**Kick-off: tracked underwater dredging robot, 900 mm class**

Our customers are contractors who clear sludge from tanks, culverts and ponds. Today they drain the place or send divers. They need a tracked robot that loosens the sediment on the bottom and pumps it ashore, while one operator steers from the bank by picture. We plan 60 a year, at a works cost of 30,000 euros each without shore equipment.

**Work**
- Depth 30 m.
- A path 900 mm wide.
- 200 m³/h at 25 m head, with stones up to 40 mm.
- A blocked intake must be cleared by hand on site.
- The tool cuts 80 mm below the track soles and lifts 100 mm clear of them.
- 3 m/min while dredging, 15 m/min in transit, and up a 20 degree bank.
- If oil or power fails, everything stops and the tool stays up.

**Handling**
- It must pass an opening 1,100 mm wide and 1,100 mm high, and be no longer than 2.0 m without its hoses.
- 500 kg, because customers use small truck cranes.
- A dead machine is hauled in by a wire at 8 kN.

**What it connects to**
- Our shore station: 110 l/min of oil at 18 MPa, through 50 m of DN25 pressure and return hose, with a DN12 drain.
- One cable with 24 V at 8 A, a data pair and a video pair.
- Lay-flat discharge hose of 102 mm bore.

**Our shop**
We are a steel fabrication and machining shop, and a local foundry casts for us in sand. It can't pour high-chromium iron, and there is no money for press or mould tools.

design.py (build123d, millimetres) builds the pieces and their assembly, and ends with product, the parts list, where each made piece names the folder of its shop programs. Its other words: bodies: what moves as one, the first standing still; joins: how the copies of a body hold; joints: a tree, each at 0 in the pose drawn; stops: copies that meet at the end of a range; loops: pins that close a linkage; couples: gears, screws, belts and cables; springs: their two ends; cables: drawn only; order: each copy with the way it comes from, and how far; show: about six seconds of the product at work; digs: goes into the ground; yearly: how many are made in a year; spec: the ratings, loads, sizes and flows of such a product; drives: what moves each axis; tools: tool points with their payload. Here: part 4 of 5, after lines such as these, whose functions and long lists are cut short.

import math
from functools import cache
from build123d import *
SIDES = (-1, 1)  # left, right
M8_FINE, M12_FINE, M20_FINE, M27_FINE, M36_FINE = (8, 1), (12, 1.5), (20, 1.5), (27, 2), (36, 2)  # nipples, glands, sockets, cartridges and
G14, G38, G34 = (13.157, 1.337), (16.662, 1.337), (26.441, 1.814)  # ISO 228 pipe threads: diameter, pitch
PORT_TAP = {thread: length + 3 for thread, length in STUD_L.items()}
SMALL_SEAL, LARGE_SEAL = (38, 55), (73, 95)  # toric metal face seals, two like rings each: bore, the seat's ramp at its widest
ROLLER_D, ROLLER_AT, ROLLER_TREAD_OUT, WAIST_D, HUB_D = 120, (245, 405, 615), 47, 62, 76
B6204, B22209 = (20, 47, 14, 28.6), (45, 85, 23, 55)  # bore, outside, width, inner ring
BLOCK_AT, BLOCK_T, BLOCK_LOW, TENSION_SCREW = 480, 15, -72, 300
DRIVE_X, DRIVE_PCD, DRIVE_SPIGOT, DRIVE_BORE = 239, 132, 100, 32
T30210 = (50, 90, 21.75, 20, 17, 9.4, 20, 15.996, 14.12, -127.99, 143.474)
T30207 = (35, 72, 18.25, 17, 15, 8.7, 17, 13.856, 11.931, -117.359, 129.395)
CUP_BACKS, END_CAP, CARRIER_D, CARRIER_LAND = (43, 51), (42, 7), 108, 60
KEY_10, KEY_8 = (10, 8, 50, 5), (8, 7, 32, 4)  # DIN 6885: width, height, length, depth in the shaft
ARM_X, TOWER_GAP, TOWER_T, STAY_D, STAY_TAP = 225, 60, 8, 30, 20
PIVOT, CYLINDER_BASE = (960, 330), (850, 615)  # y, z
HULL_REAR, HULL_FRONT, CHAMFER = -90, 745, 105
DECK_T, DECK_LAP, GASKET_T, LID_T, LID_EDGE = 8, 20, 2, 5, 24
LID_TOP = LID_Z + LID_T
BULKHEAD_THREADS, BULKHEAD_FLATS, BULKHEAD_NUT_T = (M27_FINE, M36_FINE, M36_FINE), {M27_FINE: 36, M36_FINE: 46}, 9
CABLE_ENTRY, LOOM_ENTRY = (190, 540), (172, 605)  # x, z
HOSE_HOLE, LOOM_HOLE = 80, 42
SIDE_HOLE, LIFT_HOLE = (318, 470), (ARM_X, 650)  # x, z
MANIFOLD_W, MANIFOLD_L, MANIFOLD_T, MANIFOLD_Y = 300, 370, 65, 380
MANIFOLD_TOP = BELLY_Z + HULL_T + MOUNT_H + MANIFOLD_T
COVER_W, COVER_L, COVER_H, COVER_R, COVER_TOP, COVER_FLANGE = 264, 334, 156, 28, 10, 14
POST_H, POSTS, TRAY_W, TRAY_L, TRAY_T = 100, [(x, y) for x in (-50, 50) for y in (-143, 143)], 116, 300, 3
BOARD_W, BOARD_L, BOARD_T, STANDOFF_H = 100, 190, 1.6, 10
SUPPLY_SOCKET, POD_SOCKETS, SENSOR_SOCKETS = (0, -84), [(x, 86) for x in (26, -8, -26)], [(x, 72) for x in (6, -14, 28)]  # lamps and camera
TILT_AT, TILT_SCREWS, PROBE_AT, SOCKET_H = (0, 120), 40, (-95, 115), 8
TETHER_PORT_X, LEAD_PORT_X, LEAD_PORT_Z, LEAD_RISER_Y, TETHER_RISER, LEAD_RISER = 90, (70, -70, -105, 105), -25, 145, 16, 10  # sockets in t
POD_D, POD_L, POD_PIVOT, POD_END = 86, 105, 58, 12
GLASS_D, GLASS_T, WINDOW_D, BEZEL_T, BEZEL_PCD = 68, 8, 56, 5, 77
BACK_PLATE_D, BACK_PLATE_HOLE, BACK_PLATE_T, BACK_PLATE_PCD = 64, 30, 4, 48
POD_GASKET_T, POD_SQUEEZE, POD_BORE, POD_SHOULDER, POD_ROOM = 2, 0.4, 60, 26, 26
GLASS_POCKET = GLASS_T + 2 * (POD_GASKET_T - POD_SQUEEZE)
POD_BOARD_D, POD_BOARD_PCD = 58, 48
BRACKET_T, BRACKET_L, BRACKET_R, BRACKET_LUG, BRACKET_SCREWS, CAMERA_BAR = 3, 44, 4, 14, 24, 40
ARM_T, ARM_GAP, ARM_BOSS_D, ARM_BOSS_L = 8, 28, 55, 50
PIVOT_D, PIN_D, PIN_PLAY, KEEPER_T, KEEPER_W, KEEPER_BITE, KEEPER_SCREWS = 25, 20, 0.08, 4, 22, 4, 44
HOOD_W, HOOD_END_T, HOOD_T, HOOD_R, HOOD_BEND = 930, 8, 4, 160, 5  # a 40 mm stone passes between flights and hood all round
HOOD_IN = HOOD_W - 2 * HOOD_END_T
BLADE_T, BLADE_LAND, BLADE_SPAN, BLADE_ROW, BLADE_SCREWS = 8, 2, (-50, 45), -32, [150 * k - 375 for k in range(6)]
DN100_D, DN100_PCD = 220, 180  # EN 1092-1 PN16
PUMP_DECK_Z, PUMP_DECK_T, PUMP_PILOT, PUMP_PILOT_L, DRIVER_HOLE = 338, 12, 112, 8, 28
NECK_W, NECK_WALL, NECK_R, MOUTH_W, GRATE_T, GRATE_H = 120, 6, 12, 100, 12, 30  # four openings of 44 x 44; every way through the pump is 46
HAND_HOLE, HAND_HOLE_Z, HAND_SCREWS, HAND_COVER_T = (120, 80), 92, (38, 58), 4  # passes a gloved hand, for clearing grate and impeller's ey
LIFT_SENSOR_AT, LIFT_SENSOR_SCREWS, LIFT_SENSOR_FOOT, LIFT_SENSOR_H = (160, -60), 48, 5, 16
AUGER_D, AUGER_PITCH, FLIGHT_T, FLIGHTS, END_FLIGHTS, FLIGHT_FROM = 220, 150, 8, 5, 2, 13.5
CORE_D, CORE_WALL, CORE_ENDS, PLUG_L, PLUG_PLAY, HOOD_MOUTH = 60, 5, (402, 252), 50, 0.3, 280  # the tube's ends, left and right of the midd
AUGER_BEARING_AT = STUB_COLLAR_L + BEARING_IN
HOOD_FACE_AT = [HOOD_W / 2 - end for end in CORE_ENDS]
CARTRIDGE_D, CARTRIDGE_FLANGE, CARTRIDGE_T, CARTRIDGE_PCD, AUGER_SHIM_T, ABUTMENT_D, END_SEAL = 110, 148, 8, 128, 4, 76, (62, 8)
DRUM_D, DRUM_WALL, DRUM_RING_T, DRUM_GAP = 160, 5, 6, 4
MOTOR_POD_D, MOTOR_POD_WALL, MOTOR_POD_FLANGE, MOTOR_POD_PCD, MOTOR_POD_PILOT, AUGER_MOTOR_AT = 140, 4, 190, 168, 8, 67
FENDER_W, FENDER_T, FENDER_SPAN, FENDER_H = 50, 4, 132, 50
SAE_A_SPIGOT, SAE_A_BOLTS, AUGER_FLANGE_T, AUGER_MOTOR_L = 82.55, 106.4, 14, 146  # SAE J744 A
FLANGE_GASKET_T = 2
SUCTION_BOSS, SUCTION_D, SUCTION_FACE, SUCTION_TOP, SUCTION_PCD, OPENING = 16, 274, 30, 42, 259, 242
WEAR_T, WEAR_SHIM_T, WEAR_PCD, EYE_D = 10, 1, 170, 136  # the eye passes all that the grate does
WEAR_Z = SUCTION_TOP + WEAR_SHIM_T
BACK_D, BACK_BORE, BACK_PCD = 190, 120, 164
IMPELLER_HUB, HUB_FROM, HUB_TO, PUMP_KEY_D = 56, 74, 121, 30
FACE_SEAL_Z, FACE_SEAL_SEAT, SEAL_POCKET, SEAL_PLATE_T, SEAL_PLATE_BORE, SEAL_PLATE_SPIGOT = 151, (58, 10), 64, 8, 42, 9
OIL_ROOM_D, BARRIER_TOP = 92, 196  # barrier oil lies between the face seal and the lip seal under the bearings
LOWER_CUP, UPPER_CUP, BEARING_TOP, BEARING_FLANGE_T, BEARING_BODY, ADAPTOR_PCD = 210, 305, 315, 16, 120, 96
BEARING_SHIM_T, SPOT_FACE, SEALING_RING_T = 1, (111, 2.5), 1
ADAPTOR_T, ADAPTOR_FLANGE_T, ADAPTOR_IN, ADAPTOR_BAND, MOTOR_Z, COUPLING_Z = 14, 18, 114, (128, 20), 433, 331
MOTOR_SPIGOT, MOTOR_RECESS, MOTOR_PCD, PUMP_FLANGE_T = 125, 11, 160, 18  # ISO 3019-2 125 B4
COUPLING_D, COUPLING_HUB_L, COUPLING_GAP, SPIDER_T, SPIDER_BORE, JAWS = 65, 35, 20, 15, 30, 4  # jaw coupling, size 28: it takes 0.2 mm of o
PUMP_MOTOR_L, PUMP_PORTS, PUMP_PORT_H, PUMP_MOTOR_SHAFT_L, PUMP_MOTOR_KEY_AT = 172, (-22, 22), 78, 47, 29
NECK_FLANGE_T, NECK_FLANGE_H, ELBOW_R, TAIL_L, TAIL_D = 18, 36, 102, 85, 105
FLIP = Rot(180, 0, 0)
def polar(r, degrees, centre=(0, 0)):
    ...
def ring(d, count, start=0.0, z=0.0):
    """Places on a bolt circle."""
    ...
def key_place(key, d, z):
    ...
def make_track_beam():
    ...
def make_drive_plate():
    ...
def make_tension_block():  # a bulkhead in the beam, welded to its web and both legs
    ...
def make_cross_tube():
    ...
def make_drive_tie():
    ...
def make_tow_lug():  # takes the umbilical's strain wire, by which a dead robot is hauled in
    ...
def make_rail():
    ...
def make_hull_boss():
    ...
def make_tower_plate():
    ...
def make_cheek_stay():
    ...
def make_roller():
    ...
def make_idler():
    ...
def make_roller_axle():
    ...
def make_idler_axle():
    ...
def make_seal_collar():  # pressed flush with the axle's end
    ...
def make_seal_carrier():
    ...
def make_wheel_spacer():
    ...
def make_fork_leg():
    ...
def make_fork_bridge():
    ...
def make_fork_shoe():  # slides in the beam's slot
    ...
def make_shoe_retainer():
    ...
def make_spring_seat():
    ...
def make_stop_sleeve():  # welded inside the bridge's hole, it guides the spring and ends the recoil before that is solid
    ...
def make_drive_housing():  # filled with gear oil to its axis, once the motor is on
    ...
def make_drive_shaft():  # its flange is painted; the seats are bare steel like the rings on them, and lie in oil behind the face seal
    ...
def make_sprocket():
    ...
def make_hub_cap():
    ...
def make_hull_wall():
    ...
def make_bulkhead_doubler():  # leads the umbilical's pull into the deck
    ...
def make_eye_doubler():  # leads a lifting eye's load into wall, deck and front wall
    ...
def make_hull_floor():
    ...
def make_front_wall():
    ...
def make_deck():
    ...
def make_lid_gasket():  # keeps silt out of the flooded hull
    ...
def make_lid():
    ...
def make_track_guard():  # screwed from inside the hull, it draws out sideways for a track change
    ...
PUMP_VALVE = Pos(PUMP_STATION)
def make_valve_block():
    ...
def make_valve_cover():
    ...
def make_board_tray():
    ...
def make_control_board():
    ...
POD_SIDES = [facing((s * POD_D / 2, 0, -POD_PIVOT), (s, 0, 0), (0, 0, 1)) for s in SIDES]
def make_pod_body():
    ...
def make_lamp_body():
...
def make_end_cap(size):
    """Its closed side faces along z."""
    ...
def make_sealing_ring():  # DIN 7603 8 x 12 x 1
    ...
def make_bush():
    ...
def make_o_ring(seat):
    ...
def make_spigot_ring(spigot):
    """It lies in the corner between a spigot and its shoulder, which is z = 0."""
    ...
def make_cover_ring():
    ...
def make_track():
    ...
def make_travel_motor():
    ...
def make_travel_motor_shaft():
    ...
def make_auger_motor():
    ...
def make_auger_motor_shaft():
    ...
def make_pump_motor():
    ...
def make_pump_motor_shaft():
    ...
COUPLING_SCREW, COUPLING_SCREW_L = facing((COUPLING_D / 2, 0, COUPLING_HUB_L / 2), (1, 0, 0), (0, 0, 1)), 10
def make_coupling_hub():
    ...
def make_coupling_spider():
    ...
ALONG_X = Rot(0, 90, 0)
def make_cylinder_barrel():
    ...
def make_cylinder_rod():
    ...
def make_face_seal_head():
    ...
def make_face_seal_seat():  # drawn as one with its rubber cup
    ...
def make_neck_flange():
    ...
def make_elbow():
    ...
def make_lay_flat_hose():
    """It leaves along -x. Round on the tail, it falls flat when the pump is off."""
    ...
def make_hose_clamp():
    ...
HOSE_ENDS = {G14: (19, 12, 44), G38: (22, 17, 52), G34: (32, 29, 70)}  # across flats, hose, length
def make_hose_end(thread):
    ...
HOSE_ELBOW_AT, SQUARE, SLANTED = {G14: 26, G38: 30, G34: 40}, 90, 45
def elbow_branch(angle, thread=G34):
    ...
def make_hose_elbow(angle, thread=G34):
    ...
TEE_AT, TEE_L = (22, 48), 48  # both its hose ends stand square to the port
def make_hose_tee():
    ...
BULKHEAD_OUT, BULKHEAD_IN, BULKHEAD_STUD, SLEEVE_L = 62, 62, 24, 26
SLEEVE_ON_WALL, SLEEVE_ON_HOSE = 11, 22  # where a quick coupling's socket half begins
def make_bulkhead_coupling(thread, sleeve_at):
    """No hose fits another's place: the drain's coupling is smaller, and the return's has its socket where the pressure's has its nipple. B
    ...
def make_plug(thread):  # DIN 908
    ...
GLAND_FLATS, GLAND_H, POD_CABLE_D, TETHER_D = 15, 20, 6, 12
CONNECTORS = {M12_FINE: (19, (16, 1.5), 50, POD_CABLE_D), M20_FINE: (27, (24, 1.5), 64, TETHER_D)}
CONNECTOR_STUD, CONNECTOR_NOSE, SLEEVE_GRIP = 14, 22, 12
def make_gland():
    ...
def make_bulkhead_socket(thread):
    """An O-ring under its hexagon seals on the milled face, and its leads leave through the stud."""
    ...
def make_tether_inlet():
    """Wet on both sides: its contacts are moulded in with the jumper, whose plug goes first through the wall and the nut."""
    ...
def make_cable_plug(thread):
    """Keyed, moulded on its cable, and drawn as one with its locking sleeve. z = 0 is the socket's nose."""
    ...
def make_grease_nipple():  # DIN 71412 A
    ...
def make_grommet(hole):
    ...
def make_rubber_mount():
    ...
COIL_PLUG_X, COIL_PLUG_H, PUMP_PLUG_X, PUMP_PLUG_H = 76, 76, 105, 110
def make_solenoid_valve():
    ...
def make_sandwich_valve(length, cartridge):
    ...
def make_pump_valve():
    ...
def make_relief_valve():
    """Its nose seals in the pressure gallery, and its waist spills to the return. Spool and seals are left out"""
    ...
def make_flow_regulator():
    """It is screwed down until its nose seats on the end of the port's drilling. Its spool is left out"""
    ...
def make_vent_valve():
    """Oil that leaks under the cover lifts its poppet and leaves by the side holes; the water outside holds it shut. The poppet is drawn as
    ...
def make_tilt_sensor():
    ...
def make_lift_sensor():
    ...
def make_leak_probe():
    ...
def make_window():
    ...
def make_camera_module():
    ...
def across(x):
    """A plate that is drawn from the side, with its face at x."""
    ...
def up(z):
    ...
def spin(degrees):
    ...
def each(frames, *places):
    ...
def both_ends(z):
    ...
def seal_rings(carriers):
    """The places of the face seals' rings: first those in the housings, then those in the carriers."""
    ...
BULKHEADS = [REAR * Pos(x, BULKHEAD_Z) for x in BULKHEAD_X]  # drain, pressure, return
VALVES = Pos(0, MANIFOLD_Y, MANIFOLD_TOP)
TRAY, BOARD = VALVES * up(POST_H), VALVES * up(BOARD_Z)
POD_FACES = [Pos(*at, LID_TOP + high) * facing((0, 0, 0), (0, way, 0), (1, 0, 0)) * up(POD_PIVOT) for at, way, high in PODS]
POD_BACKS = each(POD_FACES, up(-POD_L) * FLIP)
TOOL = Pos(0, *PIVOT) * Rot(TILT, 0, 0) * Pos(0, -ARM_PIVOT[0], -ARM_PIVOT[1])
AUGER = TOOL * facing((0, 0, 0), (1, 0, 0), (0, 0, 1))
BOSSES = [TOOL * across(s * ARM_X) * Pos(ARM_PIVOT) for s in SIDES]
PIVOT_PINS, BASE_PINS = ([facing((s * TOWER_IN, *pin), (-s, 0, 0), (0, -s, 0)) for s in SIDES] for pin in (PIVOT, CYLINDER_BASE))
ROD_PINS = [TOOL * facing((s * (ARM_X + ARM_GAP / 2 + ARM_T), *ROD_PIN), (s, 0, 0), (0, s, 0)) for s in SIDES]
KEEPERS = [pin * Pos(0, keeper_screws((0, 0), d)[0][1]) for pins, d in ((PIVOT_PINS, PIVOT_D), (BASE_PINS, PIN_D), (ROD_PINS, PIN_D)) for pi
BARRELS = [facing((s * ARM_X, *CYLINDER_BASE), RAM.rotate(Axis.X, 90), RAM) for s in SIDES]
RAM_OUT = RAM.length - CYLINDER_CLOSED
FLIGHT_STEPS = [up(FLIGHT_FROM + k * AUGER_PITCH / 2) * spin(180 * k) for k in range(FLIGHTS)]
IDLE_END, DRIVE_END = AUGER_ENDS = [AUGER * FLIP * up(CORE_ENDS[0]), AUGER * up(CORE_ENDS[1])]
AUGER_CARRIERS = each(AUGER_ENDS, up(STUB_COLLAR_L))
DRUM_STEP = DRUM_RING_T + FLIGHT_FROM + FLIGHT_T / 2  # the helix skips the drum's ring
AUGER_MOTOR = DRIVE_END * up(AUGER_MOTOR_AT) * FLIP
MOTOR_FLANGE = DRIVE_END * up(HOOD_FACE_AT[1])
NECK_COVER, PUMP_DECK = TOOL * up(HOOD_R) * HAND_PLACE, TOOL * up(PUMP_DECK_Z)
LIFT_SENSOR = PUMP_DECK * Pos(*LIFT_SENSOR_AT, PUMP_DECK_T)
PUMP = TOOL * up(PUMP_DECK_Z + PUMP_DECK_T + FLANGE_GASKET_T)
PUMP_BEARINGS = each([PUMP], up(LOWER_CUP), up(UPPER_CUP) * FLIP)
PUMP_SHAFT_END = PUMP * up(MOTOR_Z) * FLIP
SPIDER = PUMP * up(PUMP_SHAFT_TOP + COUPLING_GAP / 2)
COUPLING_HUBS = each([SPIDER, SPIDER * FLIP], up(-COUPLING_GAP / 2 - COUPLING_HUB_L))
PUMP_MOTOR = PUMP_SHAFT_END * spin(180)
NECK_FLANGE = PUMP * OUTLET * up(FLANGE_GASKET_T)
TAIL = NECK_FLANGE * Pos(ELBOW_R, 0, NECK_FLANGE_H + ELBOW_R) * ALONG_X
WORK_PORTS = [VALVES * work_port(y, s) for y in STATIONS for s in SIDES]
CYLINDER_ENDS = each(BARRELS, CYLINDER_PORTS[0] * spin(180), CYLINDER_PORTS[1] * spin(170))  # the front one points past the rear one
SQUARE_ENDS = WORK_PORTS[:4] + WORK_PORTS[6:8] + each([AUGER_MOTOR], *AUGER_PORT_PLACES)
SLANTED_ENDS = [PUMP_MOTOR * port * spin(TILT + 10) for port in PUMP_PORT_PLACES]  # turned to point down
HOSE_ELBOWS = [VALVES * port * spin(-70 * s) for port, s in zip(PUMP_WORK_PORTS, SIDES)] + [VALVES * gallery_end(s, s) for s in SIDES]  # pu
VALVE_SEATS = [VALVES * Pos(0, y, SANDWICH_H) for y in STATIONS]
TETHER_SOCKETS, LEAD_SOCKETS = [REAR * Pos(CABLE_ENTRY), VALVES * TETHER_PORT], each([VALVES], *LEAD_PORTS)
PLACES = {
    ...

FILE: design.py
    "Pod board screw": each(POD_FACES, *ring(POD_BOARD_PCD, 2, 90, BOARD_T - POD_SHOULDER)),
    "Window gasket": each(POD_FACES, up(-GLASS_POCKET), up(-POD_GASKET_T)),
    "Window": each(POD_FACES, up(-(GLASS_POCKET + GLASS_T) / 2)),
    "Bezel": POD_FACES,
    "Bezel screw": each(POD_FACES, *ring(BEZEL_PCD, 6, 0, BEZEL_T)),
    "Lamp back plate": POD_BACKS[:2],
    "Back plate screw": each(POD_BACKS[:2], *ring(BACK_PLATE_PCD, 6, 0, BACK_PLATE_T)),
    "Pod screw": each(POD_FACES, *each(POD_SIDES, up(BRACKET_T))),

    "Hood shell": [TOOL],
    "Hood end": [TOOL * across(-HOOD_W / 2)],
    "Hood drive end": [TOOL * across(HOOD_IN / 2)],
    "Grate bar": [TOOL * across(-GRATE_T / 2)],
    "Grate rib": [TOOL * spin(90 * s) * across(-GRATE_T / 2) for s in SIDES],
    "Suction neck": [TOOL * up(HOOD_R)],
    "Neck gasket": [NECK_COVER],
    "Neck cover": [NECK_COVER * up(GASKET_T)],
    "Neck screw": each([NECK_COVER * up(GASKET_T + HAND_COVER_T)], *HAND_HOLES),
    "Pump deck": [PUMP_DECK],
    "Lift sensor": [LIFT_SENSOR],
    "Sensor screw": each([PUMP_DECK * up(LIFT_SENSOR_FOOT)], *LIFT_SENSOR_HOLES),
    "Arm plate": [TOOL * across(s * (ARM_X + t * (ARM_GAP + ARM_T) / 2) - ARM_T / 2) for s in SIDES for t in SIDES],
    "Arm boss": BOSSES,
    "Arm bush": each(BOSSES, *both_ends(ARM_BOSS_L / 2)),
    "Scraper blade": [TOOL * blade_place(0, HOOD_R)],
    "Blade screw": [TOOL * blade_place(x, HOOD_R) * Pos(0, BLADE_ROW, -HOOD_T) * FLIP for x in BLADE_SCREWS],
    "Blade nut": [TOOL * blade_place(x, HOOD_R) * Pos(0, BLADE_ROW, BLADE_T) for x in BLADE_SCREWS],
    "Pivot pin": PIVOT_PINS,
    "Base pin": BASE_PINS,
    "Rod pin": ROD_PINS,
    "Grease nipple": each(PIVOT_PINS + BASE_PINS + ROD_PINS, up(PIN_HEAD)),
    "Keeper": KEEPERS,
    "Keeper screw": each(KEEPERS, *[Pos(s * KEEPER_SCREWS / 2, 0, KEEPER_T) for s in SIDES]),
    "Eye spacer": each([across(s * ARM_X) * Pos(CYLINDER_BASE) for s in SIDES], *both_ends(EYE_W / 2 + 0.25)),
    "Cylinder barrel": BARRELS,

    "Cylinder rod": each(BARRELS, Pos(RAM_OUT, 0)),

    "Auger tube": [AUGER * up(-CORE_ENDS[0])],
    "Idle stub": [IDLE_END],
    "Drive stub": [DRIVE_END],
    "Drum ring": [DRIVE_END],
    "Auger drum": [DRIVE_END * up(DRUM_RING_T)],
    "Right-hand flight": each([AUGER * FLIP], *FLIGHT_STEPS),
    "Left-hand flight": each([AUGER], *FLIGHT_STEPS[:-END_FLIGHTS]),
    "End flight": each([AUGER * up(DRUM_STEP) * spin(-360 * DRUM_STEP / AUGER_PITCH)], *FLIGHT_STEPS[-END_FLIGHTS:]),
    "Sweep paddle": [AUGER * spin(a) * Rot(90, 0, 0) * up(-PADDLE_T / 2) for a in PADDLE_WAYS],
    "Bearing cartridge": [IDLE_END],
    "Auger bearing inner ring": each(AUGER_ENDS, up(AUGER_BEARING_AT)),
    "Auger bearing outer ring": each(AUGER_ENDS, up(AUGER_BEARING_AT)),
    "Auger seal": seal_rings(AUGER_CARRIERS),
    "End seal": [IDLE_END * up(END_SEAL_AT)],
    "Cartridge shim": [IDLE_END * up(HOOD_FACE_AT[0])],
    "Long cartridge screw": each([IDLE_END], *ring(CARTRIDGE_PCD, 4, 0, CARTRIDGE_AT + CARTRIDGE_T)) + each([MOTOR_FLANGE], *ring(MOTOR_POD_PCD, 2, 90, CARTRIDGE_T + FENDER_T)),
    "Cartridge screw": each([MOTOR_FLANGE], *[p for a in (30, 150) for p in ring(MOTOR_POD_PCD, 2, a, CARTRIDGE_T)]),
    "Motor nose": [DRIVE_END],
    "Motor tube": [DRIVE_END * up(MOTOR_TUBE_AT)],
    "Motor flange": [MOTOR_FLANGE],
    "Auger motor": [AUGER_MOTOR],
    "Auger motor shaft": [AUGER_MOTOR],
    "Auger motor O-ring": [AUGER_MOTOR],
    "Auger motor screw": each([DRIVE_END], *ring(SAE_A_BOLTS, 2, 90, AUGER_MOTOR_AT + AUGER_FLANGE_T)),
    "Hose fender": [MOTOR_FLANGE * up(CARTRIDGE_T)],

    "Flange gasket": [PUMP * up(-FLANGE_GASKET_T), PUMP * OUTLET],
    "Pump screw": [TOOL * p * FLIP for p in ring(DN100_PCD, 8, 22.5, PUMP_DECK_Z)],
    "Suction cover": [PUMP],
    "Suction O-ring": [PUMP * up(SUCTION_RING_Z)],
    "Suction screw": [PUMP * p * FLIP for p in ring(SUCTION_PCD, 12, 15, SUCTION_BOSS)],
    "Wear shim": [PUMP * up(SUCTION_TOP)],
    "Wear plate": [PUMP * up(WEAR_Z)],
    "Wear plate screw": each([PUMP], *ring(WEAR_PCD, 4, 0, WEAR_Z + WEAR_T)),
    "Volute": [PUMP],
    "Impeller": [PUMP],
    "Impeller washer": [PUMP * up(HUB_FROM - IMPELLER_WASHER_T)],
    "Impeller screw": [PUMP * up(HUB_FROM - IMPELLER_WASHER_T) * FLIP],
    "Pump shaft": [PUMP],
    "Pump key": [PUMP * key_place(KEY_8, PUMP_KEY_D, z) for z in PUMP_KEYS] + [PUMP_SHAFT_END * key_place(KEY_8, PUMP_KEY_D, PUMP_MOTOR_KEY_AT)],
    "Face seal head": [PUMP * up(HUB_TO)],
    "Face seal seat": [PUMP * up(FACE_SEAL_Z)],
    "Seal plate": [PUMP],
    "Seal plate O-ring": [PUMP * up(SEAL_RING_Z)],
    "Bearing housing": [PUMP],
    "Housing screw": each([PUMP], *ring(BACK_PCD, 6, 0, BEARING_FOOT + BEARING_FLANGE_T)),
    "Pump bearing cup": PUMP_BEARINGS,
    "Pump bearing cone": PUMP_BEARINGS,
    "Bearing shim": [PUMP * up(UPPER_CUP)],
    "Barrier O-ring": [PUMP * up(BEARING_FOOT)],
    "Housing O-ring": [PUMP * up(BEARING_TOP) * FLIP],
    "Oil plug": each([PUMP], *OIL_PLUGS),
    "Motor adaptor": [PUMP],
    "Pump seal": each([PUMP], up(BEARING_TOP + ADAPTOR_T - 1) * FLIP, up(LIP_SEAL_TOP) * FLIP),
    "Sealing ring": each([PUMP], *ring(ADAPTOR_PCD, 4, 45, BEARING_TOP + ADAPTOR_T)),
    "Adaptor screw": each([PUMP], *ring(ADAPTOR_PCD, 4, 45, BEARING_TOP + ADAPTOR_T + SEALING_RING_T)),
    "Coupling hub": COUPLING_HUBS,
    "Coupling spider": [SPIDER],
    "Coupling screw": [COUPLING_HUBS[1] * COUPLING_SCREW * up((PUMP_KEY_D - COUPLING_D) / 2 + KEY_8[1] - KEY_8[3] + COUPLING_SCREW_L)],  # the lower hub lies between the shaft's shoulder and the spider
    "Pump motor": [PUMP_MOTOR],
    "Pump motor shaft": [PUMP_SHAFT_END],
    "Pump motor O-ring": [PUMP_SHAFT_END],
    "Pump motor screw": each([PUMP], *ring(MOTOR_PCD, 4, 45, MOTOR_Z + PUMP_FLANGE_T)),
    "Outlet flange": [NECK_FLANGE],
    "Outlet screw": each([NECK_FLANGE], *ring(DN100_PCD, 8, 22.5, NECK_FLANGE_T)),
    "Elbow": [NECK_FLANGE * up(NECK_FLANGE_H)],
    "Hose tail": [TAIL],
    "Lay-flat hose": [Pos(TAIL.position)],
    "Hose clamp": [TAIL * up(TAIL_GROOVES[1] + TAIL_GROOVE_W / 2)],
}


def copies(name, piece):
    return [place * piece for place in PLACES[name]]


if __name__ == "__main__":
    assembly = Compound(children=[
        *copies("Track beam", make_track_beam()),  # Track beam
        *copies("Drive plate", make_drive_plate()),  # Drive plate
        *copies("Tension block", make_tension_block()),  # Tension block
        *copies("Cross tube", make_cross_tube()),  # Cross tube
        *copies("Drive tie", make_drive_tie()),  # Drive tie
        *copies("Tow lug", make_tow_lug()),  # Tow lug
        *copies("Rail", make_rail()),  # Rail
        *copies("Hull boss", make_hull_boss()),  # Hull boss
        *copies("Tower plate", make_tower_plate()),  # Tower plate
        *copies("Cheek stay", make_cheek_stay()),  # Cheek stay
        *copies("Roller", make_roller()),  # Roller
        *copies("Roller axle", make_roller_axle()),  # Roller axle
        *copies("Idler", make_idler()),  # Idler
        *copies("Idler axle", make_idler_axle()),  # Idler axle
        *copies("Wheel bearing inner ring", make_inner_ring(B6204)),  # Wheel bearing inner ring
        *copies("Wheel bearing outer ring", make_outer_ring(B6204)),  # Wheel bearing outer ring
        *copies("Wheel spacer", make_wheel_spacer()),  # Wheel spacer
        *copies("Wheel seal", make_seal_ring(SMALL_SEAL)),  # Wheel seal
        *copies("Seal collar", make_seal_collar()),  # Seal collar
        *copies("Axle washer", make_washer()),  # Axle washer
        *copies("Axle screw", make_hex_bolt(12, 30)),  # Axle screw
        *copies("Fork leg", make_fork_leg()),  # Fork leg
        *copies("Fork bridge", make_fork_bridge()),  # Fork bridge
        *copies("Fork shoe", make_fork_shoe()),  # Fork shoe
        *copies("Shoe retainer", make_shoe_retainer()),  # Shoe retainer
        *copies("Idler screw", make_hex_bolt(12, 40)),  # Idler screw
        *copies("Tension screw", make_hex_bolt(20, TENSION_SCREW)),  # Tension screw
        *copies("Stop sleeve", make_stop_sleeve()),  # Stop sleeve
        *copies("Recoil spring", make_recoil_spring()),  # Recoil spring
        *copies("Spring seat", make_spring_seat()),  # Spring seat
        *copies("Spring nut", make_lock_nut(20)),  # Spring nut
        *copies("Tension nut", make_nut(20, 30, 18)),  # Tension nut
        *copies("Tension lock nut", make_nut(20, 30, 10)),  # Tension lock nut
        *copies("Drive housing", make_drive_housing()),  # Drive housing
        *copies("Drive oil plug", make_plug(G14)),  # Drive oil plug
        *copies("Drive bearing cup", make_taper_cup(T30210)),  # Drive bearing cup
        *copies("Drive bearing cone", make_taper_cone(T30210)),  # Drive bearing cone
        *copies("Drive seal", make_seal_ring(LARGE_SEAL)),  # Drive seal
        *copies("Seal carrier", make_seal_carrier()),  # Seal carrier
        *copies("Drive shaft", make_drive_shaft()),  # Drive shaft
        *copies("Shaft nut", make_shaft_nut()),  # Shaft nut
        *copies("End cap", make_end_cap(END_CAP)),  # End cap
        *copies("Travel motor", make_travel_motor()),  # Travel motor
        *copies("Travel motor O-ring", make_spigot_ring(DRIVE_SPIGOT)),  # Travel motor O-ring
        *copies("Travel motor shaft", make_travel_motor_shaft()),  # Travel motor shaft
        *copies("Travel key", make_key(KEY_10)),  # Travel key
        *copies("Travel motor screw", make_cap_screw(12, 70)),  # Travel motor screw
        *copies("Sprocket", make_sprocket()),  # Sprocket
        *copies("Hub cap", make_hub_cap()),  # Hub cap
        *copies("Sprocket screw", make_hex_bolt(12, 35)),  # Sprocket screw
        *copies("Track", make_track()),  # Track
        *copies("Hull wall", make_hull_wall()),  # Hull wall
        *copies("Hull floor", make_hull_floor()),  # Hull floor
        *copies("Front wall", make_front_wall()),  # Front wall
        *copies("Bulkhead doubler", make_bulkhead_doubler()),  # Bulkhead doubler
        *copies("Eye doubler", make_eye_doubler()),  # Eye doubler
        *copies("Deck", make_deck()),  # Deck
        *copies("Hull washer", make_washer()),  # Hull washer
        *copies("Hull screw", make_hex_bolt(12, 20)),  # Hull screw
        *copies("Track guard", make_track_guard()),  # Track guard
        *copies("Guard screw", make_hex_bolt(8, 16)),  # Guard screw
        *copies("Guard nut", make_nut(8, 14, WELD_NUT_H)),  # Guard nut
        *copies("Eye bolt", make_eye_bolt()),  # Eye bolt
        *copies("Eye nut", make_nut(16, 24, 14.8)),  # Eye nut
        *copies("Drain coupling", make_bulkhead_coupling(M27_FINE, SLEEVE_ON_HOSE)),  # Drain coupling
        *copies("Bulkhead coupling", make_bulkhead_coupling(M36_FINE, SLEEVE_ON_HOSE)),  # Bulkhead coupling
        *copies("Return coupling", make_bulkhead_coupling(M36_FINE, SLEEVE_ON_WALL)),  # Return coupling
        *copies("Drain nut", make_nut(M27_FINE[0], BULKHEAD_FLATS[M27_FINE], BULKHEAD_NUT_T)),  # Drain nut
        *copies("Bulkhead nut", make_nut(M36_FINE[0], BULKHEAD_FLATS[M36_FINE], BULKHEAD_NUT_T)),  # Bulkhead nut
        *copies("Tether inlet", make_tether_inlet()),  # Tether inlet
        *copies("Tether socket", make_bulkhead_socket(M20_FINE)),  # Tether socket
        *copies("Tether plug", make_cable_plug(M20_FINE)),  # Tether plug
        *copies("Loom grommet", make_grommet(LOOM_HOLE)),  # Loom grommet
        *copies("Hose grommet", make_grommet(HOSE_HOLE)),  # Hose grommet
        *copies("Lid gasket", make_lid_gasket()),  # Lid gasket
        *copies("Lid", make_lid()),  # Lid
        *copies("Lid screw", make_cap_screw(8, 16)),  # Lid screw
        *copies("Valve block", make_valve_block()),  # Valve block
        *copies("Rubber mount", make_rubber_mount()),  # Rubber mount
        *copies("Mount nut", make_lock_nut(8)),  # Mount nut
        *copies("Gallery plug", make_plug(G34)),  # Gallery plug
        *copies("Relief valve", make_relief_valve()),  # Relief valve
        *copies("Flow regulator", make_flow_regulator()),  # Flow regulator
        *copies("Housing vent valve", make_vent_valve()),  # Housing vent valve
        *copies("Small hose end", make_hose_end(G14)),  # Small hose end
        *copies("Hose end", make_hose_end(G38)),  # Hose end
        *copies("Square hose end", make_hose_elbow(SQUARE, G38)),  # Square hose end
        *copies("Cylinder hose end", make_hose_elbow(SQUARE, G14)),  # Cylinder hose end
        *copies("Slanted hose end", make_hose_elbow(SLANTED)),  # Slanted hose end
        *copies("Hose tee", make_hose_tee()),  # Hose tee
        *copies("Hose elbow", make_hose_elbow(SQUARE)),  # Hose elbow
        *copies("Counterbalance valve", make_sandwich_valve(120, 36)),  # Counterbalance valve
        *copies("Pressure compensator", make_sandwich_valve(84, 8)),  # Pressure compensator
        *copies("Track valve", make_solenoid_valve()),  # Track valve
        *copies("Lift valve", make_solenoid_valve()),  # Lift valve
        *copies("Solenoid valve", make_solenoid_valve()),  # Solenoid valve
        *copies("Valve screw", make_cap_screw(5, 90)),  # Valve screw
        *copies("Pump valve", make_pump_valve()),  # Pump valve
        *copies("Pump valve screw", make_cap_screw(6, 40)),  # Pump valve screw
        *copies("Leak probe", make_leak_probe()),  # Leak probe
        *copies("Tray post", make_standoff(6, 10, POST_H, 10)),  # Tray post
        *copies("Board tray", make_board_tray()),  # Board tray
        *copies("Tray screw", make_button_screw()),  # Tray screw
        *copies("Board standoff", make_standoff(3, 5.5, STANDOFF_H, 6)),  # Board standoff
        *copies("Control board", make_control_board()),  # Control board
        *copies("Board screw", make_cap_screw(3, 6)),  # Board screw
        *copies("Tilt sensor", make_tilt_sensor()),  # Tilt sensor
        *copies("Cover O-ring", make_cover_ring()),  # Cover O-ring
        *copies("Valve cover", make_valve_cover()),  # Valve cover
        *copies("Cover screw", make_cap_screw(6, 25)),  # Cover screw
        *copies("Lead socket", make_bulkhead_socket(M12_FINE)),  # Lead socket
        *copies("Lead plug", make_cable_plug(M12_FINE)),  # Lead plug
        *copies("Sensor socket", make_bulkhead_socket(M12_FINE)),  # Sensor socket
        *copies("Sensor plug", make_cable_plug(M12_FINE)),  # Sensor plug
        *copies("Lamp bracket", make_lamp_bracket()),  # Lamp bracket
        *copies("Camera bracket", make_camera_bracket()),  # Camera bracket
        *copies("Bracket screw", make_cap_screw(6, 16)),  # Bracket screw
        *copies("Bracket nut", make_lock_nut(6)),  # Bracket nut
        *copies("Lamp body", make_lamp_body()),  # Lamp body
        *copies("Camera body", make_pod_body()),  # Camera body
        *copies("Cable gland", make_gland()),  # Cable gland
        *copies("LED board", make_led_board()),  # LED board
        *copies("Camera module", make_camera_module()),  # Camera module
        *copies("Pod board screw", make_cap_screw(3, 6)),  # Pod board screw
        *copies("Window gasket", make_window_gasket()),  # Window gasket
        *copies("Window", make_window()),  # Window
        *copies("Bezel", make_bezel()),  # Bezel
        *copies("Bezel screw", make_cap_screw(4, 12)),  # Bezel screw
        *copies("Lamp back plate", make_lamp_back_plate()),  # Lamp back plate
        *copies("Back plate screw", make_cap_screw(4, 12)),  # Back plate screw
        *copies("Pod screw", make_button_screw()),  # Pod screw
        *copies("Hood shell", make_hood_shell()),  # Hood shell
        *copies("Hood end", make_hood_end()),  # Hood end
        *copies("Hood drive end", make_hood_drive_end()),  # Hood drive end
        *copies("Grate bar", make_grate_bar()),  # Grate bar
        *copies("Grate rib", make_grate_rib()),  # Grate rib
        *copies("Suction neck", make_suction_neck()),  # Suction neck
        *copies("Neck gasket", make_neck_gasket()),  # Neck gasket
        *copies("Neck cover", make_neck_cover()),  # Neck cover
        *copies("Neck screw", make_hex_bolt(8, 12)),  # Neck screw
        *copies("Pump deck", make_pump_deck()),  # Pump deck
        *copies("Lift sensor", make_lift_sensor()),  # Lift sensor
        *copies("Sensor screw", make_cap_screw(5, 16)),  # Sensor screw
        *copies("Arm plate", make_arm_plate()),  # Arm plate
        *copies("Arm boss", make_arm_boss()),  # Arm boss
        *copies("Arm bush", make_bush()),  # Arm bush
        *copies("Scraper blade", make_scraper_blade()),  # Scraper blade
        *copies("Blade screw", make_hex_bolt(10, 25)),  # Blade screw
        *copies("Blade nut", make_lock_nut(10)),  # Blade nut
        *copies("Pivot pin", make_pivot_pin()),  # Pivot pin
        *copies("Base pin", make_base_pin()),  # Base pin
        *copies("Rod pin", make_rod_pin()),  # Rod pin
        *copies("Grease nipple", make_grease_nipple()),  # Grease nipple
        *copies("Keeper", make_keeper()),  # Keeper
        *copies("Keeper screw", make_hex_bolt(8, 12)),  # Keeper screw
        *copies("Eye spacer", make_eye_spacer()),  # Eye spacer
        *copies("Cylinder barrel", make_cylinder_barrel()),  # Cylinder barrel
        *copies("Cylinder rod", make_cylinder_rod()),  # Cylinder rod
        *copies("Auger tube", make_auger_tube()),  # Auger tube
        *copies("Idle stub", make_idle_stub()),  # Idle stub
        *copies("Drive stub", make_drive_stub()),  # Drive stub
        *copies("Drum ring", make_drum_ring()),  # Drum ring
        *copies("Auger drum", make_auger_drum()),  # Auger drum
        *copies("Right-hand flight", make_right_flight()),  # Right-hand flight
        *copies("Left-hand flight", make_left_flight()),  # Left-hand flight
        *copies("End flight", make_end_flight()),  # End flight
        *copies("Sweep paddle", make_sweep_paddle()),  # Sweep paddle
        *copies("Bearing cartridge", make_bearing_cartridge()),  # Bearing cartridge
        *copies("Auger bearing inner ring", make_inner_ring(B22209)),  # Auger bearing inner ring
        *copies("Auger bearing outer ring", make_outer_ring(B22209)),  # Auger bearing outer ring
        *copies("Auger seal", make_seal_ring(LARGE_SEAL)),  # Auger seal
        *copies("End seal", make_end_cap(END_SEAL)),  # End seal
        *copies("Cartridge shim", make_cartridge_shim()),  # Cartridge shim
        *copies("Long cartridge screw", make_hex_bolt(8, 20)),  # Long cartridge screw
        *copies("Cartridge screw", make_hex_bolt(8, 16)),  # Cartridge screw
        *copies("Motor nose", make_motor_nose()),  # Motor nose
        *copies("Motor tube", make_motor_tube()),  # Motor tube
        *copies("Motor flange", make_motor_flange()),  # Motor flange
        *copies("Auger motor", make_auger_motor()),  # Auger motor
        *copies("Auger motor shaft", make_auger_motor_shaft()),  # Auger motor shaft
        *copies("Auger motor O-ring", make_spigot_ring(SAE_A_SPIGOT)),  # Auger motor O-ring
        *copies("Auger motor screw", make_cap_screw(12, 30)),  # Auger motor screw
        *copies("Hose fender", make_hose_fender()),  # Hose fender
        *copies("Flange gasket", make_flange_gasket()),  # Flange gasket
        *copies("Pump screw", make_cap_screw(16, 35)),  # Pump screw
        *copies("Suction cover", make_suction_cover()),  # Suction cover
        *copies("Suction O-ring", make_o_ring(OPENING)),  # Suction O-ring
        *copies("Suction screw", make_cap_screw(8, 25)),  # Suction screw
        *copies("Wear shim", make_wear_shim()),  # Wear shim
        *copies("Wear plate", make_wear_plate()),  # Wear plate
        *copies("Wear plate screw", make_sunk_screw()),  # Wear plate screw
        *copies("Volute", make_volute()),  # Volute
        *copies("Impeller", make_impeller()),  # Impeller
        *copies("Impeller washer", make_impeller_washer()),  # Impeller washer
        *copies("Impeller screw", make_hex_bolt(12, 30)),  # Impeller screw
        *copies("Pump shaft", make_pump_shaft()),  # Pump shaft
        *copies("Pump key", make_key(KEY_8)),  # Pump key
        *copies("Face seal head", make_face_seal_head()),  # Face seal head
        *copies("Face seal seat", make_face_seal_seat()),  # Face seal seat
        *copies("Seal plate", make_seal_plate()),  # Seal plate
        *copies("Seal plate O-ring", make_o_ring(BACK_BORE)),  # Seal plate O-ring
        *copies("Bearing housing", make_bearing_housing()),  # Bearing housing
        *copies("Housing screw", make_cap_screw(10, 35)),  # Housing screw
        *copies("Pump bearing cup", make_taper_cup(T30207)),  # Pump bearing cup
        *copies("Pump bearing cone", make_taper_cone(T30207)),  # Pump bearing cone
        *copies("Bearing shim", make_bearing_shim()),  # Bearing shim
        *copies("Barrier O-ring", make_spigot_ring(OIL_ROOM_D)),  # Barrier O-ring
        *copies("Housing O-ring", make_spigot_ring(T30207[1])),  # Housing O-ring
        *copies("Oil plug", make_plug(G14)),  # Oil plug
        *copies("Motor adaptor", make_motor_adaptor()),  # Motor adaptor
        *copies("Pump seal", make_lip_seal(PUMP_SEAL)),  # Pump seal
        *copies("Sealing ring", make_sealing_ring()),  # Sealing ring
        *copies("Adaptor screw", make_cap_screw(8, 25)),  # Adaptor screw
        *copies("Coupling hub", make_coupling_hub()),  # Coupling hub
        *copies("Coupling spider", make_coupling_spider()),  # Coupling spider
        *copies("Coupling screw", make_set_screw(COUPLING_SCREW_L)),  # Coupling screw
        *copies("Pump motor", make_pump_motor()),  # Pump motor
        *copies("Pump motor shaft", make_pump_motor_shaft()),  # Pump motor shaft
        *copies("Pump motor O-ring", make_spigot_ring(MOTOR_SPIGOT)),  # Pump motor O-ring
        *copies("Pump motor screw", make_cap_screw(12, 35)),  # Pump motor screw
        *copies("Outlet flange", make_neck_flange()),  # Outlet flange
        *copies("Outlet screw", make_hex_bolt(16, 40)),  # Outlet screw
        *copies("Elbow", make_elbow()),  # Elbow
        *copies("Hose tail", make_hose_tail()),  # Hose tail
        *copies("Lay-flat hose", make_lay_flat_hose()),  # Lay-flat hose
        *copies("Hose clamp", make_hose_clamp()),  # Hose clamp
    ])


# ---------------------------------------------------------------- Names, threads and steps for the product

def of(name, *numbers):
    """The names of a piece's copies: those numbered, or all."""
    return [f"{name}-{k}" for k in numbers or range(1, len(PLACES[name]) + 1)]


def xyz(v):
    return [round(c, 4) for c in v]


def at(place, z=0.0):
    return xyz((place * up(z)).position)


def way(place, local=(0, 0, 1)):
    return xyz((place * Pos(local)).position - place.position)


def threads(male, size, places, length):
    d, pitch = size
    return [{"male": male, "d": d, "pitch": pitch, "from": at(p), "to": at(p, -length)} for p in places]


def stud(size, length):
    return threads(True, size, [Location()], length)


def ports(thread, places):
    return threads(False, thread, places, PORT_TAP[thread])


def made(name, material, finish, folder=None):
    return {name: {"folder": folder or name.lower().replace(" ", "_").replace("-", "_"), "material": material, "finish": finish}}


def bought(name, sold_as, material=None, finish=None, grams=None, **more):
    words = {"bought": sold_as, "material": material, "finish": finish, "grams": grams, **more}
    return {name: {key: value for key, value in words.items() if value}}


def joined(how, first, second):
    """Copies in pairs; a shorter list is shared out evenly."""
    count = max(len(first), len(second))
    return [[first[k * len(first) // count], second[k * len(second) // count], how] for k in range(count)]


def put(name, numbers=(), travel=50, local=(0, 0, 1), mate=None):
    """Steps that bring copies in along an axis of their own; those that come the same way go together."""
    steps = {}
    for k in numbers or range(1, len(PLACES[name]) + 1):
        steps.setdefault(k if mate else tuple(way(PLACES[name][k - 1], local)), []).append(k)
    return [{"put": of(name, *ks) + (of(mate, *ks) if mate else []), "from": way(PLACES[name][ks[0] - 1], local), "travel": travel} for ks in steps.values()]


def sidle(name, numbers, out, *then, local=(0, 0, 1)):
    """Steps for copies that reach their axis from the side. The moves run from the place outward; each is a vector, or a function of the copy's place."""
    steps = {}
    for k in numbers or range(1, len(PLACES[name]) + 1):
        place = PLACES[name][k - 1]
        path = [Vector(way(place, local)) * out] + [Vector(move(place) if callable(move) else move) for move in then]
        steps.setdefault(tuple(tuple(xyz(move)) for move in path), []).append(k)
    return [{"put": of(name, *ks), "path": [list(move) for move in path]} for path, ks in steps.items()]


def away_from(frame, far):
    """The move straight away from the frame's z axis."""
    def move(place):
        p = (frame.inverse() * place).position
        return Vector(way(frame, Vector(p.X, p.Y).normalized())) * far
    return move


def first(name, k=1):
    return [{"put": of(name, k)}]


def come(names, toward, travel):
    return [{"put": names, "from": xyz(toward), "travel": travel}]


def bench(name, steps, toward=None, travel=None, **more):
    """A group that is built aside and then brought in."""
    return [{"group": name, "steps": steps}, {"put": ["@" + name], **({"from": xyz(toward), "travel": travel} if toward else {}), **more}]


def span(start, count):
    return range((start - 1) * count + 1, start * count + 1)


X, Y, Z, BACK, BELOW, AXIAL_IN = (1, 0, 0), (0, 1, 0), (0, 0, 1), (0, -1, 0), (0, 0, -1), (0, 0, -1)
HAND = {-1: "left", 1: "right"}
WHEELS = [(f"{HAND[s]} roller {k + 1}", "Roller", len(ROLLER_AT) * i + k + 1) for i, s in enumerate(SIDES) for k in range(len(ROLLER_AT))]
WHEELS += [(f"{HAND[s]} idler", "Idler", i + 1) for i, s in enumerate(SIDES)]


def carrier_steps(cup, k, seal, n, travel):
    """Copy k of a cup gets its ring of face seal n, and is pressed on. A travel below zero brings it back first."""
    steps = first(cup, k) + put(seal, [len(PLACES[seal]) // 2 + n], 15)
    return bench(f"{cup.lower()} {k}", steps, way(PLACES[cup][k - 1], AXIAL_IN if travel > 0 else Z), abs(travel))


def fork_steps(k):
    """The spring is set to its length on the bench."""
    steps = first("Fork bridge", k) + come(of("Fork leg", *span(k, 2)), Y, 20) + come(of("Stop sleeve", k), BACK, 30) + put("Tension screw", [k], 480)
    return steps + [step for name in ("Recoil spring", "Spring seat", "Spring nut", "Tension nut") for step in come(of(name, k), BACK, 300)]


def wheel_steps(n):
    name, kind, k = WHEELS[n - 1]
    ends = span(n, 2)
    steps = first(kind, k) + put(kind + " axle", [k], 130) + put("Wheel bearing outer ring", ends, 40, mate="Wheel bearing inner ring") + put("Wheel spacer", ends, 30) + put("Wheel seal", ends, 30)
    steps += [step for end in ends for step in carrier_steps("Seal collar", end, "Wheel seal", end, 20)]
    if kind == "Roller":
        return bench(name + " set", steps, BELOW, 120) + put("Axle washer", ends, 10) + put("Axle screw", ends, 40)
    steps += bench(name + " fork", fork_steps(k), BACK, 200)
    return (bench(name + " set", steps, Y, 520) + put("Fork shoe", span(k, 2), 12) + put("Shoe retainer", span(k, 2), 10) + put("Idler screw", span(k, 2), 45)
            + sidle("Tension lock nut", [k], 27, (0, 0, -130)))


def drive_steps(k):
    s, side = SIDES[k - 1], HAND[SIDES[k - 1]]
    carrier = first("Drive housing", k) + put("Drive bearing cup", span(k, 2), 60, mate="Drive bearing cone") + put("Drive seal", [k], 20)
    carrier += bench(side + " shaft", first("Drive shaft", k) + carrier_steps("Seal carrier", k, "Drive seal", k, -100), (s, 0, 0), 100) + put("Shaft nut", [k], 30, AXIAL_IN)
    return bench(side + " carrier", carrier, (-s, 0, 0), 135)


def travel_motor_steps(k):
    s, side = SIDES[k - 1], HAND[SIDES[k - 1]]
    motor = [{"put": of("Travel motor", k) + of("Travel motor shaft", k)}] + put("Travel motor O-ring", [k], 70) + put("Travel key", [k], 20) + put("Hose end", span(k, 2), 20)
    return bench(side + " motor", motor, path=[[-s * 67, 0, 0], [0, -250, 0]]) + put("Travel motor screw", span(k, 4), 80) + put("End cap", [k], 20) + put("Drive oil plug", span(k, 3), 20)


def pod_steps(k):
    body, board = (("Lamp body", k), ("LED board", k)) if k < 3 else (("Camera body", 1), ("Camera module", 1))
    steps = first(*body) + put("Cable gland", [k], 15) + put(board[0], board[1:], 40) + put("Pod board screw", span(k, 2), 40) + put("Window gasket", [2 * k - 1], 20)
    steps += put("Window", [k], 20) + put("Window gasket", [2 * k], 10) + put("Bezel", [k], 10) + put("Bezel screw", span(k, 6), 20)
    if k < 3:
        steps += put("Lamp back plate", [k], 25) + put("Back plate screw", span(k, 6), 20)
    return bench(f"pod {k}", steps, Z, 80) + put("Pod screw", span(k, 2), 20)


def auger_bearing_steps(k):
    """End seal and motor come after, so that a sleeve can push each inner ring on to its stub."""
    return put("Auger bearing outer ring", [k], 40, AXIAL_IN, "Auger bearing inner ring") + put("Auger seal", [k], 20)


TOOL_UP, TOOL_DOWN = way(TOOL), way(TOOL, BELOW)
MOUTH_OUT = way(TOOL, Vector(1, *polar(1, HOOD_MOUTH)).normalized())
AUGER_SWING = {"at": at(TOOL * Pos(-HOOD_IN / 2, *polar(-DRUM_D / 4, HOOD_MOUTH))), "axis": way(TOOL, (0, *polar(1, HOOD_MOUTH + 90))), "angle": 18}  # the idle stub goes into the hood's end first, then the drum swings in
FRAME_STEPS = (
    first("Cross tube") + come(of("Rail"), Z, 30) + come(of("Cross tube", 2) + of("Drive tie"), BELOW, 30) + come(of("Track beam", 1), (-1, 0, 0), 30) + come(of("Track beam", 2), X, 30)
    + come(of("Drive plate") + of("Tow lug"), BACK, 140) + come(of("Tension block"), BELOW, 140) + put("Hull boss", travel=20) + come(of("Tower plate"), Z, 70) + put("Cheek stay", travel=20))
UNDERCARRIAGE_STEPS = (
    [step for n in range(1, len(WHEELS) + 1) for step in wheel_steps(n)] + drive_steps(1) + drive_steps(2) + travel_motor_steps(1) + travel_motor_steps(2)
    + put("Sprocket", travel=30) + put("Hub cap", travel=20) + put("Sprocket screw")
    + [{"put": [track], "in_place": "wound"} for track in of("Track")])  # levered on while the idler is drawn back
HULL_STEPS = (
    first("Hull floor") + come(of("Hull wall"), BACK, 1100) + come(of("Bulkhead doubler"), Y, 30) + come(of("Front wall"), Y, 200) + come(of("Eye doubler"), Z, 100) + put("Deck", travel=20)
    + put("Hose grommet", travel=20) + put("Loom grommet", travel=20) + put("Eye bolt", travel=30) + sidle("Eye nut", (), 120, (0, -60, 0), (0, 0, 80))
    + [step for name in ("Drain coupling", "Bulkhead coupling", "Return coupling", "Tether inlet") for step in put(name, travel=80)]
    + sidle("Drain nut", (), 140, (0, 0, 180)) + sidle("Bulkhead nut", (), 150, (0, 0, 210)))
GUARD_STEPS = [step for k, s in enumerate(SIDES, 1) for step in bench(HAND[s] + " guard", first("Track guard", k) + put("Guard nut", span(k, 4), 20), (s, 0, 0), 170)]

VALVE_STEPS = (
    first("Valve block") + put("Rubber mount", travel=20, local=AXIAL_IN) + put("Tether socket", travel=20) + put("Lead socket", travel=20) + put("Sensor socket", travel=20) + put("Gallery plug", travel=25)
    + put("Relief valve", travel=60) + put("Flow regulator", travel=80) + put("Housing vent valve", travel=20)
    + put("Hose tee", travel=20) + put("Square hose end", range(1, 7), 20) + put("Hose elbow", travel=25)
    + [step for name in ("Counterbalance valve", "Pressure compensator", "Track valve", "Lift valve", "Solenoid valve", "Pump valve") for step in put(name, travel=20)]
    + put("Valve screw", travel=100) + put("Pump valve screw", travel=100) + put("Leak probe", travel=20) + put("Tray post", travel=20) + put("Board tray", travel=20) + put("Tray screw", travel=20)
    + put("Board standoff", travel=20) + put("Tilt sensor", travel=20) + put("Control board", travel=20) + put("Board screw", travel=20) + put("Cover O-ring", travel=140)
    + put("Valve cover", travel=140) + put("Cover screw", travel=170))
HOOD_STEPS = (
    first("Hood shell") + come(of("Hood end"), (-1, 0, 0), 20) + come(of("Hood drive end"), X, 20) + come(of("Grate bar"), TOOL_UP, 20) + come(of("Grate rib"), TOOL_UP, 40)
    + put("Suction neck", travel=40) + put("Pump deck", travel=20)
    + come(of("Arm plate"), TOOL_UP, 250) + come(of("Arm boss", 1), (-1, 0, 0), 60) + come(of("Arm boss", 2), X, 60) + put("Arm bush", travel=25)
    + put("Scraper blade", travel=20) + put("Blade screw", travel=30) + put("Blade nut", travel=20) + put("Lift sensor", travel=20) + put("Sensor screw", travel=20))
AUGER_STEPS = (
    first("Auger tube") + put("Idle stub", travel=60) + put("Drive stub", travel=60) + put("Drum ring", travel=60) + put("Auger drum", travel=60)
    + [step for name, side in (("Right-hand flight", Y), ("Left-hand flight", BACK), ("End flight", BACK)) for k in range(len(PLACES[name])) for step in put(name, [k + 1], 120, side)]
    + put("Sweep paddle", travel=100, local=X) + [step for k in (1, 2) for step in carrier_steps("Seal carrier", k + 2, "Auger seal", k, -200)])
AUGER_DRIVE_STEPS = (
    bench("cartridge", first("Bearing cartridge") + auger_bearing_steps(1) + put("Cartridge shim", local=AXIAL_IN), (-1, 0, 0), 60) + put("Long cartridge screw", range(1, 5), 25) + put("End seal", travel=20)
    + bench("motor pod", first("Motor nose") + put("Motor tube", travel=20) + put("Motor flange", travel=20) + auger_bearing_steps(2), X, 200) + put("Cartridge screw", travel=25)
    + bench("auger drive", [{"put": of("Auger motor") + of("Auger motor shaft")}] + put("Auger motor O-ring", travel=60), X, 220) + put("Auger motor screw", travel=180)
    + put("Square hose end", [7, 8], 20) + put("Hose fender", travel=50) + put("Long cartridge screw", [5, 6], 25))
PUMP_STEPS = (
    first("Bearing housing") + put("Pump seal", [2], 60)
    + bench("pump rotor", first("Pump shaft") + put("Pump bearing cup", travel=170, local=AXIAL_IN, mate="Pump bearing cone"), TOOL_UP, 260)
    + put("Bearing shim", travel=80) + put("Barrier O-ring", travel=130, local=AXIAL_IN) + put("Housing O-ring", travel=130, local=AXIAL_IN)
    + bench("seal carrier", first("Seal plate") + put("Face seal seat", travel=20, local=AXIAL_IN) + put("Seal plate O-ring", travel=20, local=AXIAL_IN), TOOL_DOWN, 120)
    + put("Face seal head", travel=80, local=AXIAL_IN) + put("Pump key", [1], 20) + put("Volute", travel=160, local=AXIAL_IN) + put("Housing screw", travel=160)
    + bench("adaptor", first("Motor adaptor") + put("Pump seal", [1], 130, AXIAL_IN), TOOL_UP, 80) + put("Sealing ring", travel=120) + put("Adaptor screw", travel=140)
    + put("Impeller", travel=140, local=AXIAL_IN) + put("Impeller washer", travel=90, local=AXIAL_IN) + put("Impeller screw", travel=110)
    + bench("suction side", first("Suction cover") + put("Suction O-ring", travel=20) + put("Wear shim", travel=20) + put("Wear plate", travel=20) + put("Wear plate screw", travel=30), TOOL_DOWN, 70)
    + put("Suction screw", travel=35) + [{"put": of("Pump key", 2), "path": [[12, 0, 0], [120 * c for c in TOOL_UP]]}] + put("Oil plug", travel=20)
    + put("Coupling hub", [1], 120) + put("Coupling spider", travel=90)
    + bench("pump drive", [{"put": of("Pump motor") + of("Pump motor shaft")}] + put("Pump motor O-ring", travel=70) + put("Pump key", [3], 20) + put("Coupling hub", [2], 60) + put("Coupling screw", travel=15)
            + put("Small hose end", travel=20), TOOL_UP, 110)
    + put("Pump motor screw", travel=200) + put("Flange gasket", [2], 10) + bench("outlet", first("Outlet flange") + put("Elbow", travel=20) + put("Hose tail", travel=20), way(NECK_FLANGE), 30)
    + put("Outlet screw", range(2, 8), 220) + sidle("Outlet screw", (1, 8), 42, away_from(NECK_FLANGE, 60)))  # two lie under the elbow, and take a spanner
TOOL_STEPS = (
    HOOD_STEPS + put("Flange gasket", [1], 10) + bench("pump", PUMP_STEPS, TOOL_UP, 150) + put("Pump screw", travel=350)
    + put("Neck gasket", travel=10) + put("Neck cover", travel=10) + put("Neck screw", travel=20) + bench("auger weldment", AUGER_STEPS, MOUTH_OUT, 400, turn=AUGER_SWING) + AUGER_DRIVE_STEPS)
LIFT_STEPS = (
    put("Pivot pin", travel=85) + [{"put": of("Cylinder barrel", k) + of("Cylinder rod", k), "from": way(BARRELS[0]), "travel": 150} for k in (1, 2)]
    + come(of("Eye spacer"), Z, 120) + put("Base pin", travel=85) + put("Rod pin", travel=50) + sidle("Keeper", (), 6, lambda place: Vector(way(place)) * 25, (0, 0, 450), local=BACK)
    + put("Keeper screw", travel=20) + put("Grease nipple", travel=15) + put("Cylinder hose end", travel=20) + put("Slanted hose end", travel=25))
LID_STEPS = first("Lid") + put("Lamp bracket", travel=20) + put("Camera bracket", travel=20) + put("Bracket screw", travel=20) + put("Bracket nut", travel=20)

TOOL_PIECES = ["Hood shell", "Hood end", "Hood drive end", "Grate bar", "Grate rib", "Suction neck", "Neck gasket", "Neck cover", "Neck screw", "Pump deck", "Lift sensor", "Sensor screw", "Arm plate", "Arm boss",
               "Arm bush", "Scraper blade", "Blade screw", "Blade nut", "Rod pin", "Bearing cartridge", "Auger bearing outer ring", "End seal", "Cartridge shim", "Long cartridge screw", "Cartridge screw",
               "Motor nose", "Motor tube", "Motor flange", "Auger motor", "Auger motor O-ring", "Auger motor screw", "Hose fender", "Flange gasket", "Pump screw", "Suction cover", "Suction O-ring",
               "Suction screw", "Wear shim", "Wear plate", "Wear plate screw", "Volute", "Face seal seat", "Seal plate", "Seal plate O-ring", "Bearing housing", "Housing screw", "Pump bearing cup", "Oil plug",
               "Motor adaptor", "Pump seal", "Adaptor screw", "Pump motor", "Bearing shim", "Barrier O-ring", "Housing O-ring", "Sealing ring", "Pump motor O-ring", "Slanted hose end", "Pump motor screw",
               "Outlet flange", "Outlet screw", "Elbow", "Hose tail", "Lay-flat hose", "Hose clamp"]
FLIGHT_PIECES = ("Right-hand flight", "Left-hand flight", "End flight")


def every(*names):
    return [copy for name in names for copy in of(name)]


# ---------------------------------------------------------------- Hoses and cables

HOSE_D = {thread: sizes[1] for thread, sizes in HOSE_ENDS.items()}
BEND = 3.05  # a cable's least bend radius, in diameters
HOSE_BEND = {G14: 75, G38: 90, G34: 120}  # least bend radii of compact 21 MPa hoses


def run(d, finish, *corners, radius=None):
    """A hose or cable from corner to corner, bent round each. A corner is a point of the frame, or (body, point)."""
    bodies, points = zip(*[(c[0], Vector(c[1])) if isinstance(c, tuple) and isinstance(c[0], str) else ("frame", Vector(c)) for c in corners])
    legs = [(b - a).normalized() for a, b in zip(points, points[1:])]
    through = [[bodies[0], xyz(points[0]), xyz(legs[0])]]
    for body, p, a, b in zip(bodies[1:], points[1:], legs, legs[1:]):
        half = math.radians(a.get_angle(b)) / 2
        reach = (radius or BEND * d) * math.tan(half)
        for point, heading in ((p - a * reach, a), (p + b * reach, b)):
            if (point - Vector(through[-1][1])).dot(heading) > d / 2:
                through.append([body, xyz(point), xyz(heading)])
    if (points[-1] - Vector(through[-1][1])).length < d / 2:
        through.pop()
    return {"d": d, "finish": finish, "through": through + [[bodies[-1], xyz(points[-1]), xyz(legs[-1])]]}


def flowing(d, finish, start, *points):
    """A hose that hangs in an even curve through its points."""
    points = [Vector(p) for p in points]
    headings = [Vector(start)] + [b - a for a, b in zip(points, points[2:])] + [points[-1] - points[-2]]
    return {"d": d, "finish": finish, "through": [["frame", xyz(p), xyz(h.normalized())] for p, h in zip(points, headings)]}


def hose(thread, *corners, finish="black rubber"):
    return run(HOSE_D[thread], finish, *corners, radius=HOSE_BEND[thread])


def slack(fixed, *corners):
    """A hose that runs on from its fixed part to the moving body in one free bow, and on round the corners there."""
    return {**fixed, "through": fixed["through"] + run(fixed["d"], fixed["finish"], *corners)["through"]}


def wound(d, finish, core, r, pitch):
    """A strip or tie wound on the radius r round the line through the points of core."""
    path = Spline(*core)
    count, points = round(6 * path.length / pitch), []
    for k in range(count + 1):
        along = path % (k / count)
        side = along.cross(Vector(Z)).normalized()
        points.append(path @ (k / count) + side.rotate(Axis((0, 0, 0), along), 60 * k) * r)
    return flowing(d, finish, points[2] - points[0], *points[1:])


def mouth(place, thread, body="frame", more=0.0, length=None):
    """The two corners by which a hose leaves its end fitting. more: added to the room that a square bend takes."""
    z = length or HOSE_ENDS[thread][2]
    return (body, at(place, z)), (body, at(place, z + more + HOSE_BEND[thread] + 1))


def above(corner, z):
    return *corner[1][:2], z


def square_mouth(k, **more):
    return mouth(SQUARE_ENDS[k] * elbow_branch(SQUARE, G38), G38, **more)


def track_hose(port, motor_port, z):
    start, end = square_mouth(port)[0], mouth(PLACES["Hose end"][motor_port], G38)[0]
    return hose(G38, start, above(start, z), above(end, z), end)


def lift_hose(s, port, z, *between):
    """From the tee to the cylinder on side s, between its tower plates: port 0 lowers the tool, port 1 raises it. A hose that crosses the hull takes the tee's inner end."""
    start = mouth(WORK_PORTS[5 - port] * up(TEE_AT[not between]) * ALONG_X, G14, length=TEE_L)[0]
    x, high = s * ARM_X - 19 * port, LIFT_HOLE[1] + 20 - 6 * port
    end = mouth(CYLINDER_ENDS[s + 1 + port] * elbow_branch(SQUARE, G14), G14, HAND[s] + " barrel", (-42, -10)[port])
    arch = [(x, 850, high + 20)] * port
    return hose(G14, start, above(start, z), *[(*p, z) for p in between], (x, 690 - 60 * port, high), (x, 770, high), *arch, *end[::-1])


def auger_hose(port, x, *inside):
    """It arches over the track, with slack for the tool's whole drop."""
    start, end = square_mouth(4 + port)[0], square_mouth(7 - port, body="tool")
    return slack(hose(G38, start, above(start, inside[0][2]), *inside, (x, 690, SIDE_HOLE[1]), (x, 920, SIDE_HOLE[1]), (x, 980, 500)), *end[::-1])


def elbow_mouth(k):
    return mouth(HOSE_ELBOWS[k] * elbow_branch(SQUARE), G34)[0]


def pump_hose(port, finish, more, *corners):
    """It leaves the hull low on the left and bows round the cheek's stay, with slack for the tool's whole drop."""
    end = mouth(SLANTED_ENDS[1 - port] * elbow_branch(SLANTED), G34, "tool", -105)
    return slack(hose(G34, *mouth(HOSE_ELBOWS[port] * elbow_branch(SQUARE), G34, more=more), *corners, finish=finish), *end[::-1])


def socket(place, z=SOCKET_H):
    return at(BOARD * Pos(place), BOARD_T + z)


def plug_tail(place, thread, more):
    """The two corners by which a cable leaves the plug on a bulkhead socket."""
    z = CONNECTOR_NOSE + CONNECTORS[thread][2] - SLEEVE_GRIP
    return at(place, z), at(place, z + more)


def pod_cable(k, *outside):
    """From the board in a lamp or the camera, over the lid and in at the rear wall, to its plug on the valve block."""
    (x, z), high = polar(4.5, 90 - 120 * k, LOOM_ENTRY), 692 - 7 * k
    end, foot = plug_tail(LEAD_SOCKETS[k], M12_FINE, 75)
    return run(POD_CABLE_D, "black rubber", at(POD_FACES[k], -POD_SHOULDER - SOCKET_H), at(POD_FACES[k], -POD_L - 45), *outside, (x, HULL_REAR - 30, z), (x, -20, z),
               (x, 80, high), (*foot[:2], high), foot, end)


def lead(d, finish, place, *corners):
    """From a coil, a sensor or a bulkhead socket up under the valve cover, and down into its socket on the board."""
    end, high = socket(place), MANIFOLD_TOP + COVER_H - COVER_TOP - 4
    return run(d, finish, *corners, (*corners[-1][:2], high), (*end[:2], high), end)


def pigtail(place):
    return at(place, -CONNECTOR_STUD), at(place, LEAD_RISER_Y - MANIFOLD_L / 2)


PALE_HOSE, WRAP_GREY = "#ccd4db plastic", "#47454f plastic"
COIL_PLUGS = [seat * Pos(s * COIL_PLUG_X, 0, COIL_PLUG_H) for s in SIDES for seat in VALVE_SEATS] + [VALVES * PUMP_VALVE * Pos(PUMP_PLUG_X, 0, PUMP_PLUG_H)]
OUTER_X, INNER_X, PUMP_HOSE_Z, DRAIN_Z = -SIDE_HOLE[0] - 16, -SIDE_HOLE[0] + 16, SIDE_HOLE[1] - 8, SIDE_HOLE[1] + 22
ON_LID = LID_TOP + POD_CABLE_D / 2 + 0.5
INNER_MOUTHS = [at(p, -BULKHEAD_IN) for p in BULKHEADS]
OUTER_MOUTHS = [at(p, BULKHEAD_OUT) for p in BULKHEADS]
PRESSURE, RETURN = elbow_mouth(2), elbow_mouth(3)
WRAP_D, WRAP = 90, ((-118, -492, 150), (-250, -600, 70), (-412, -742, 53), (-726, -1133, 53), (-990, -1400, 53))
SUPPLY_PLUG, SUPPLY_RISER = Vector(socket(SUPPLY_SOCKET, 5)) + Vector(BACK) * 10, pigtail(TETHER_SOCKETS[1])
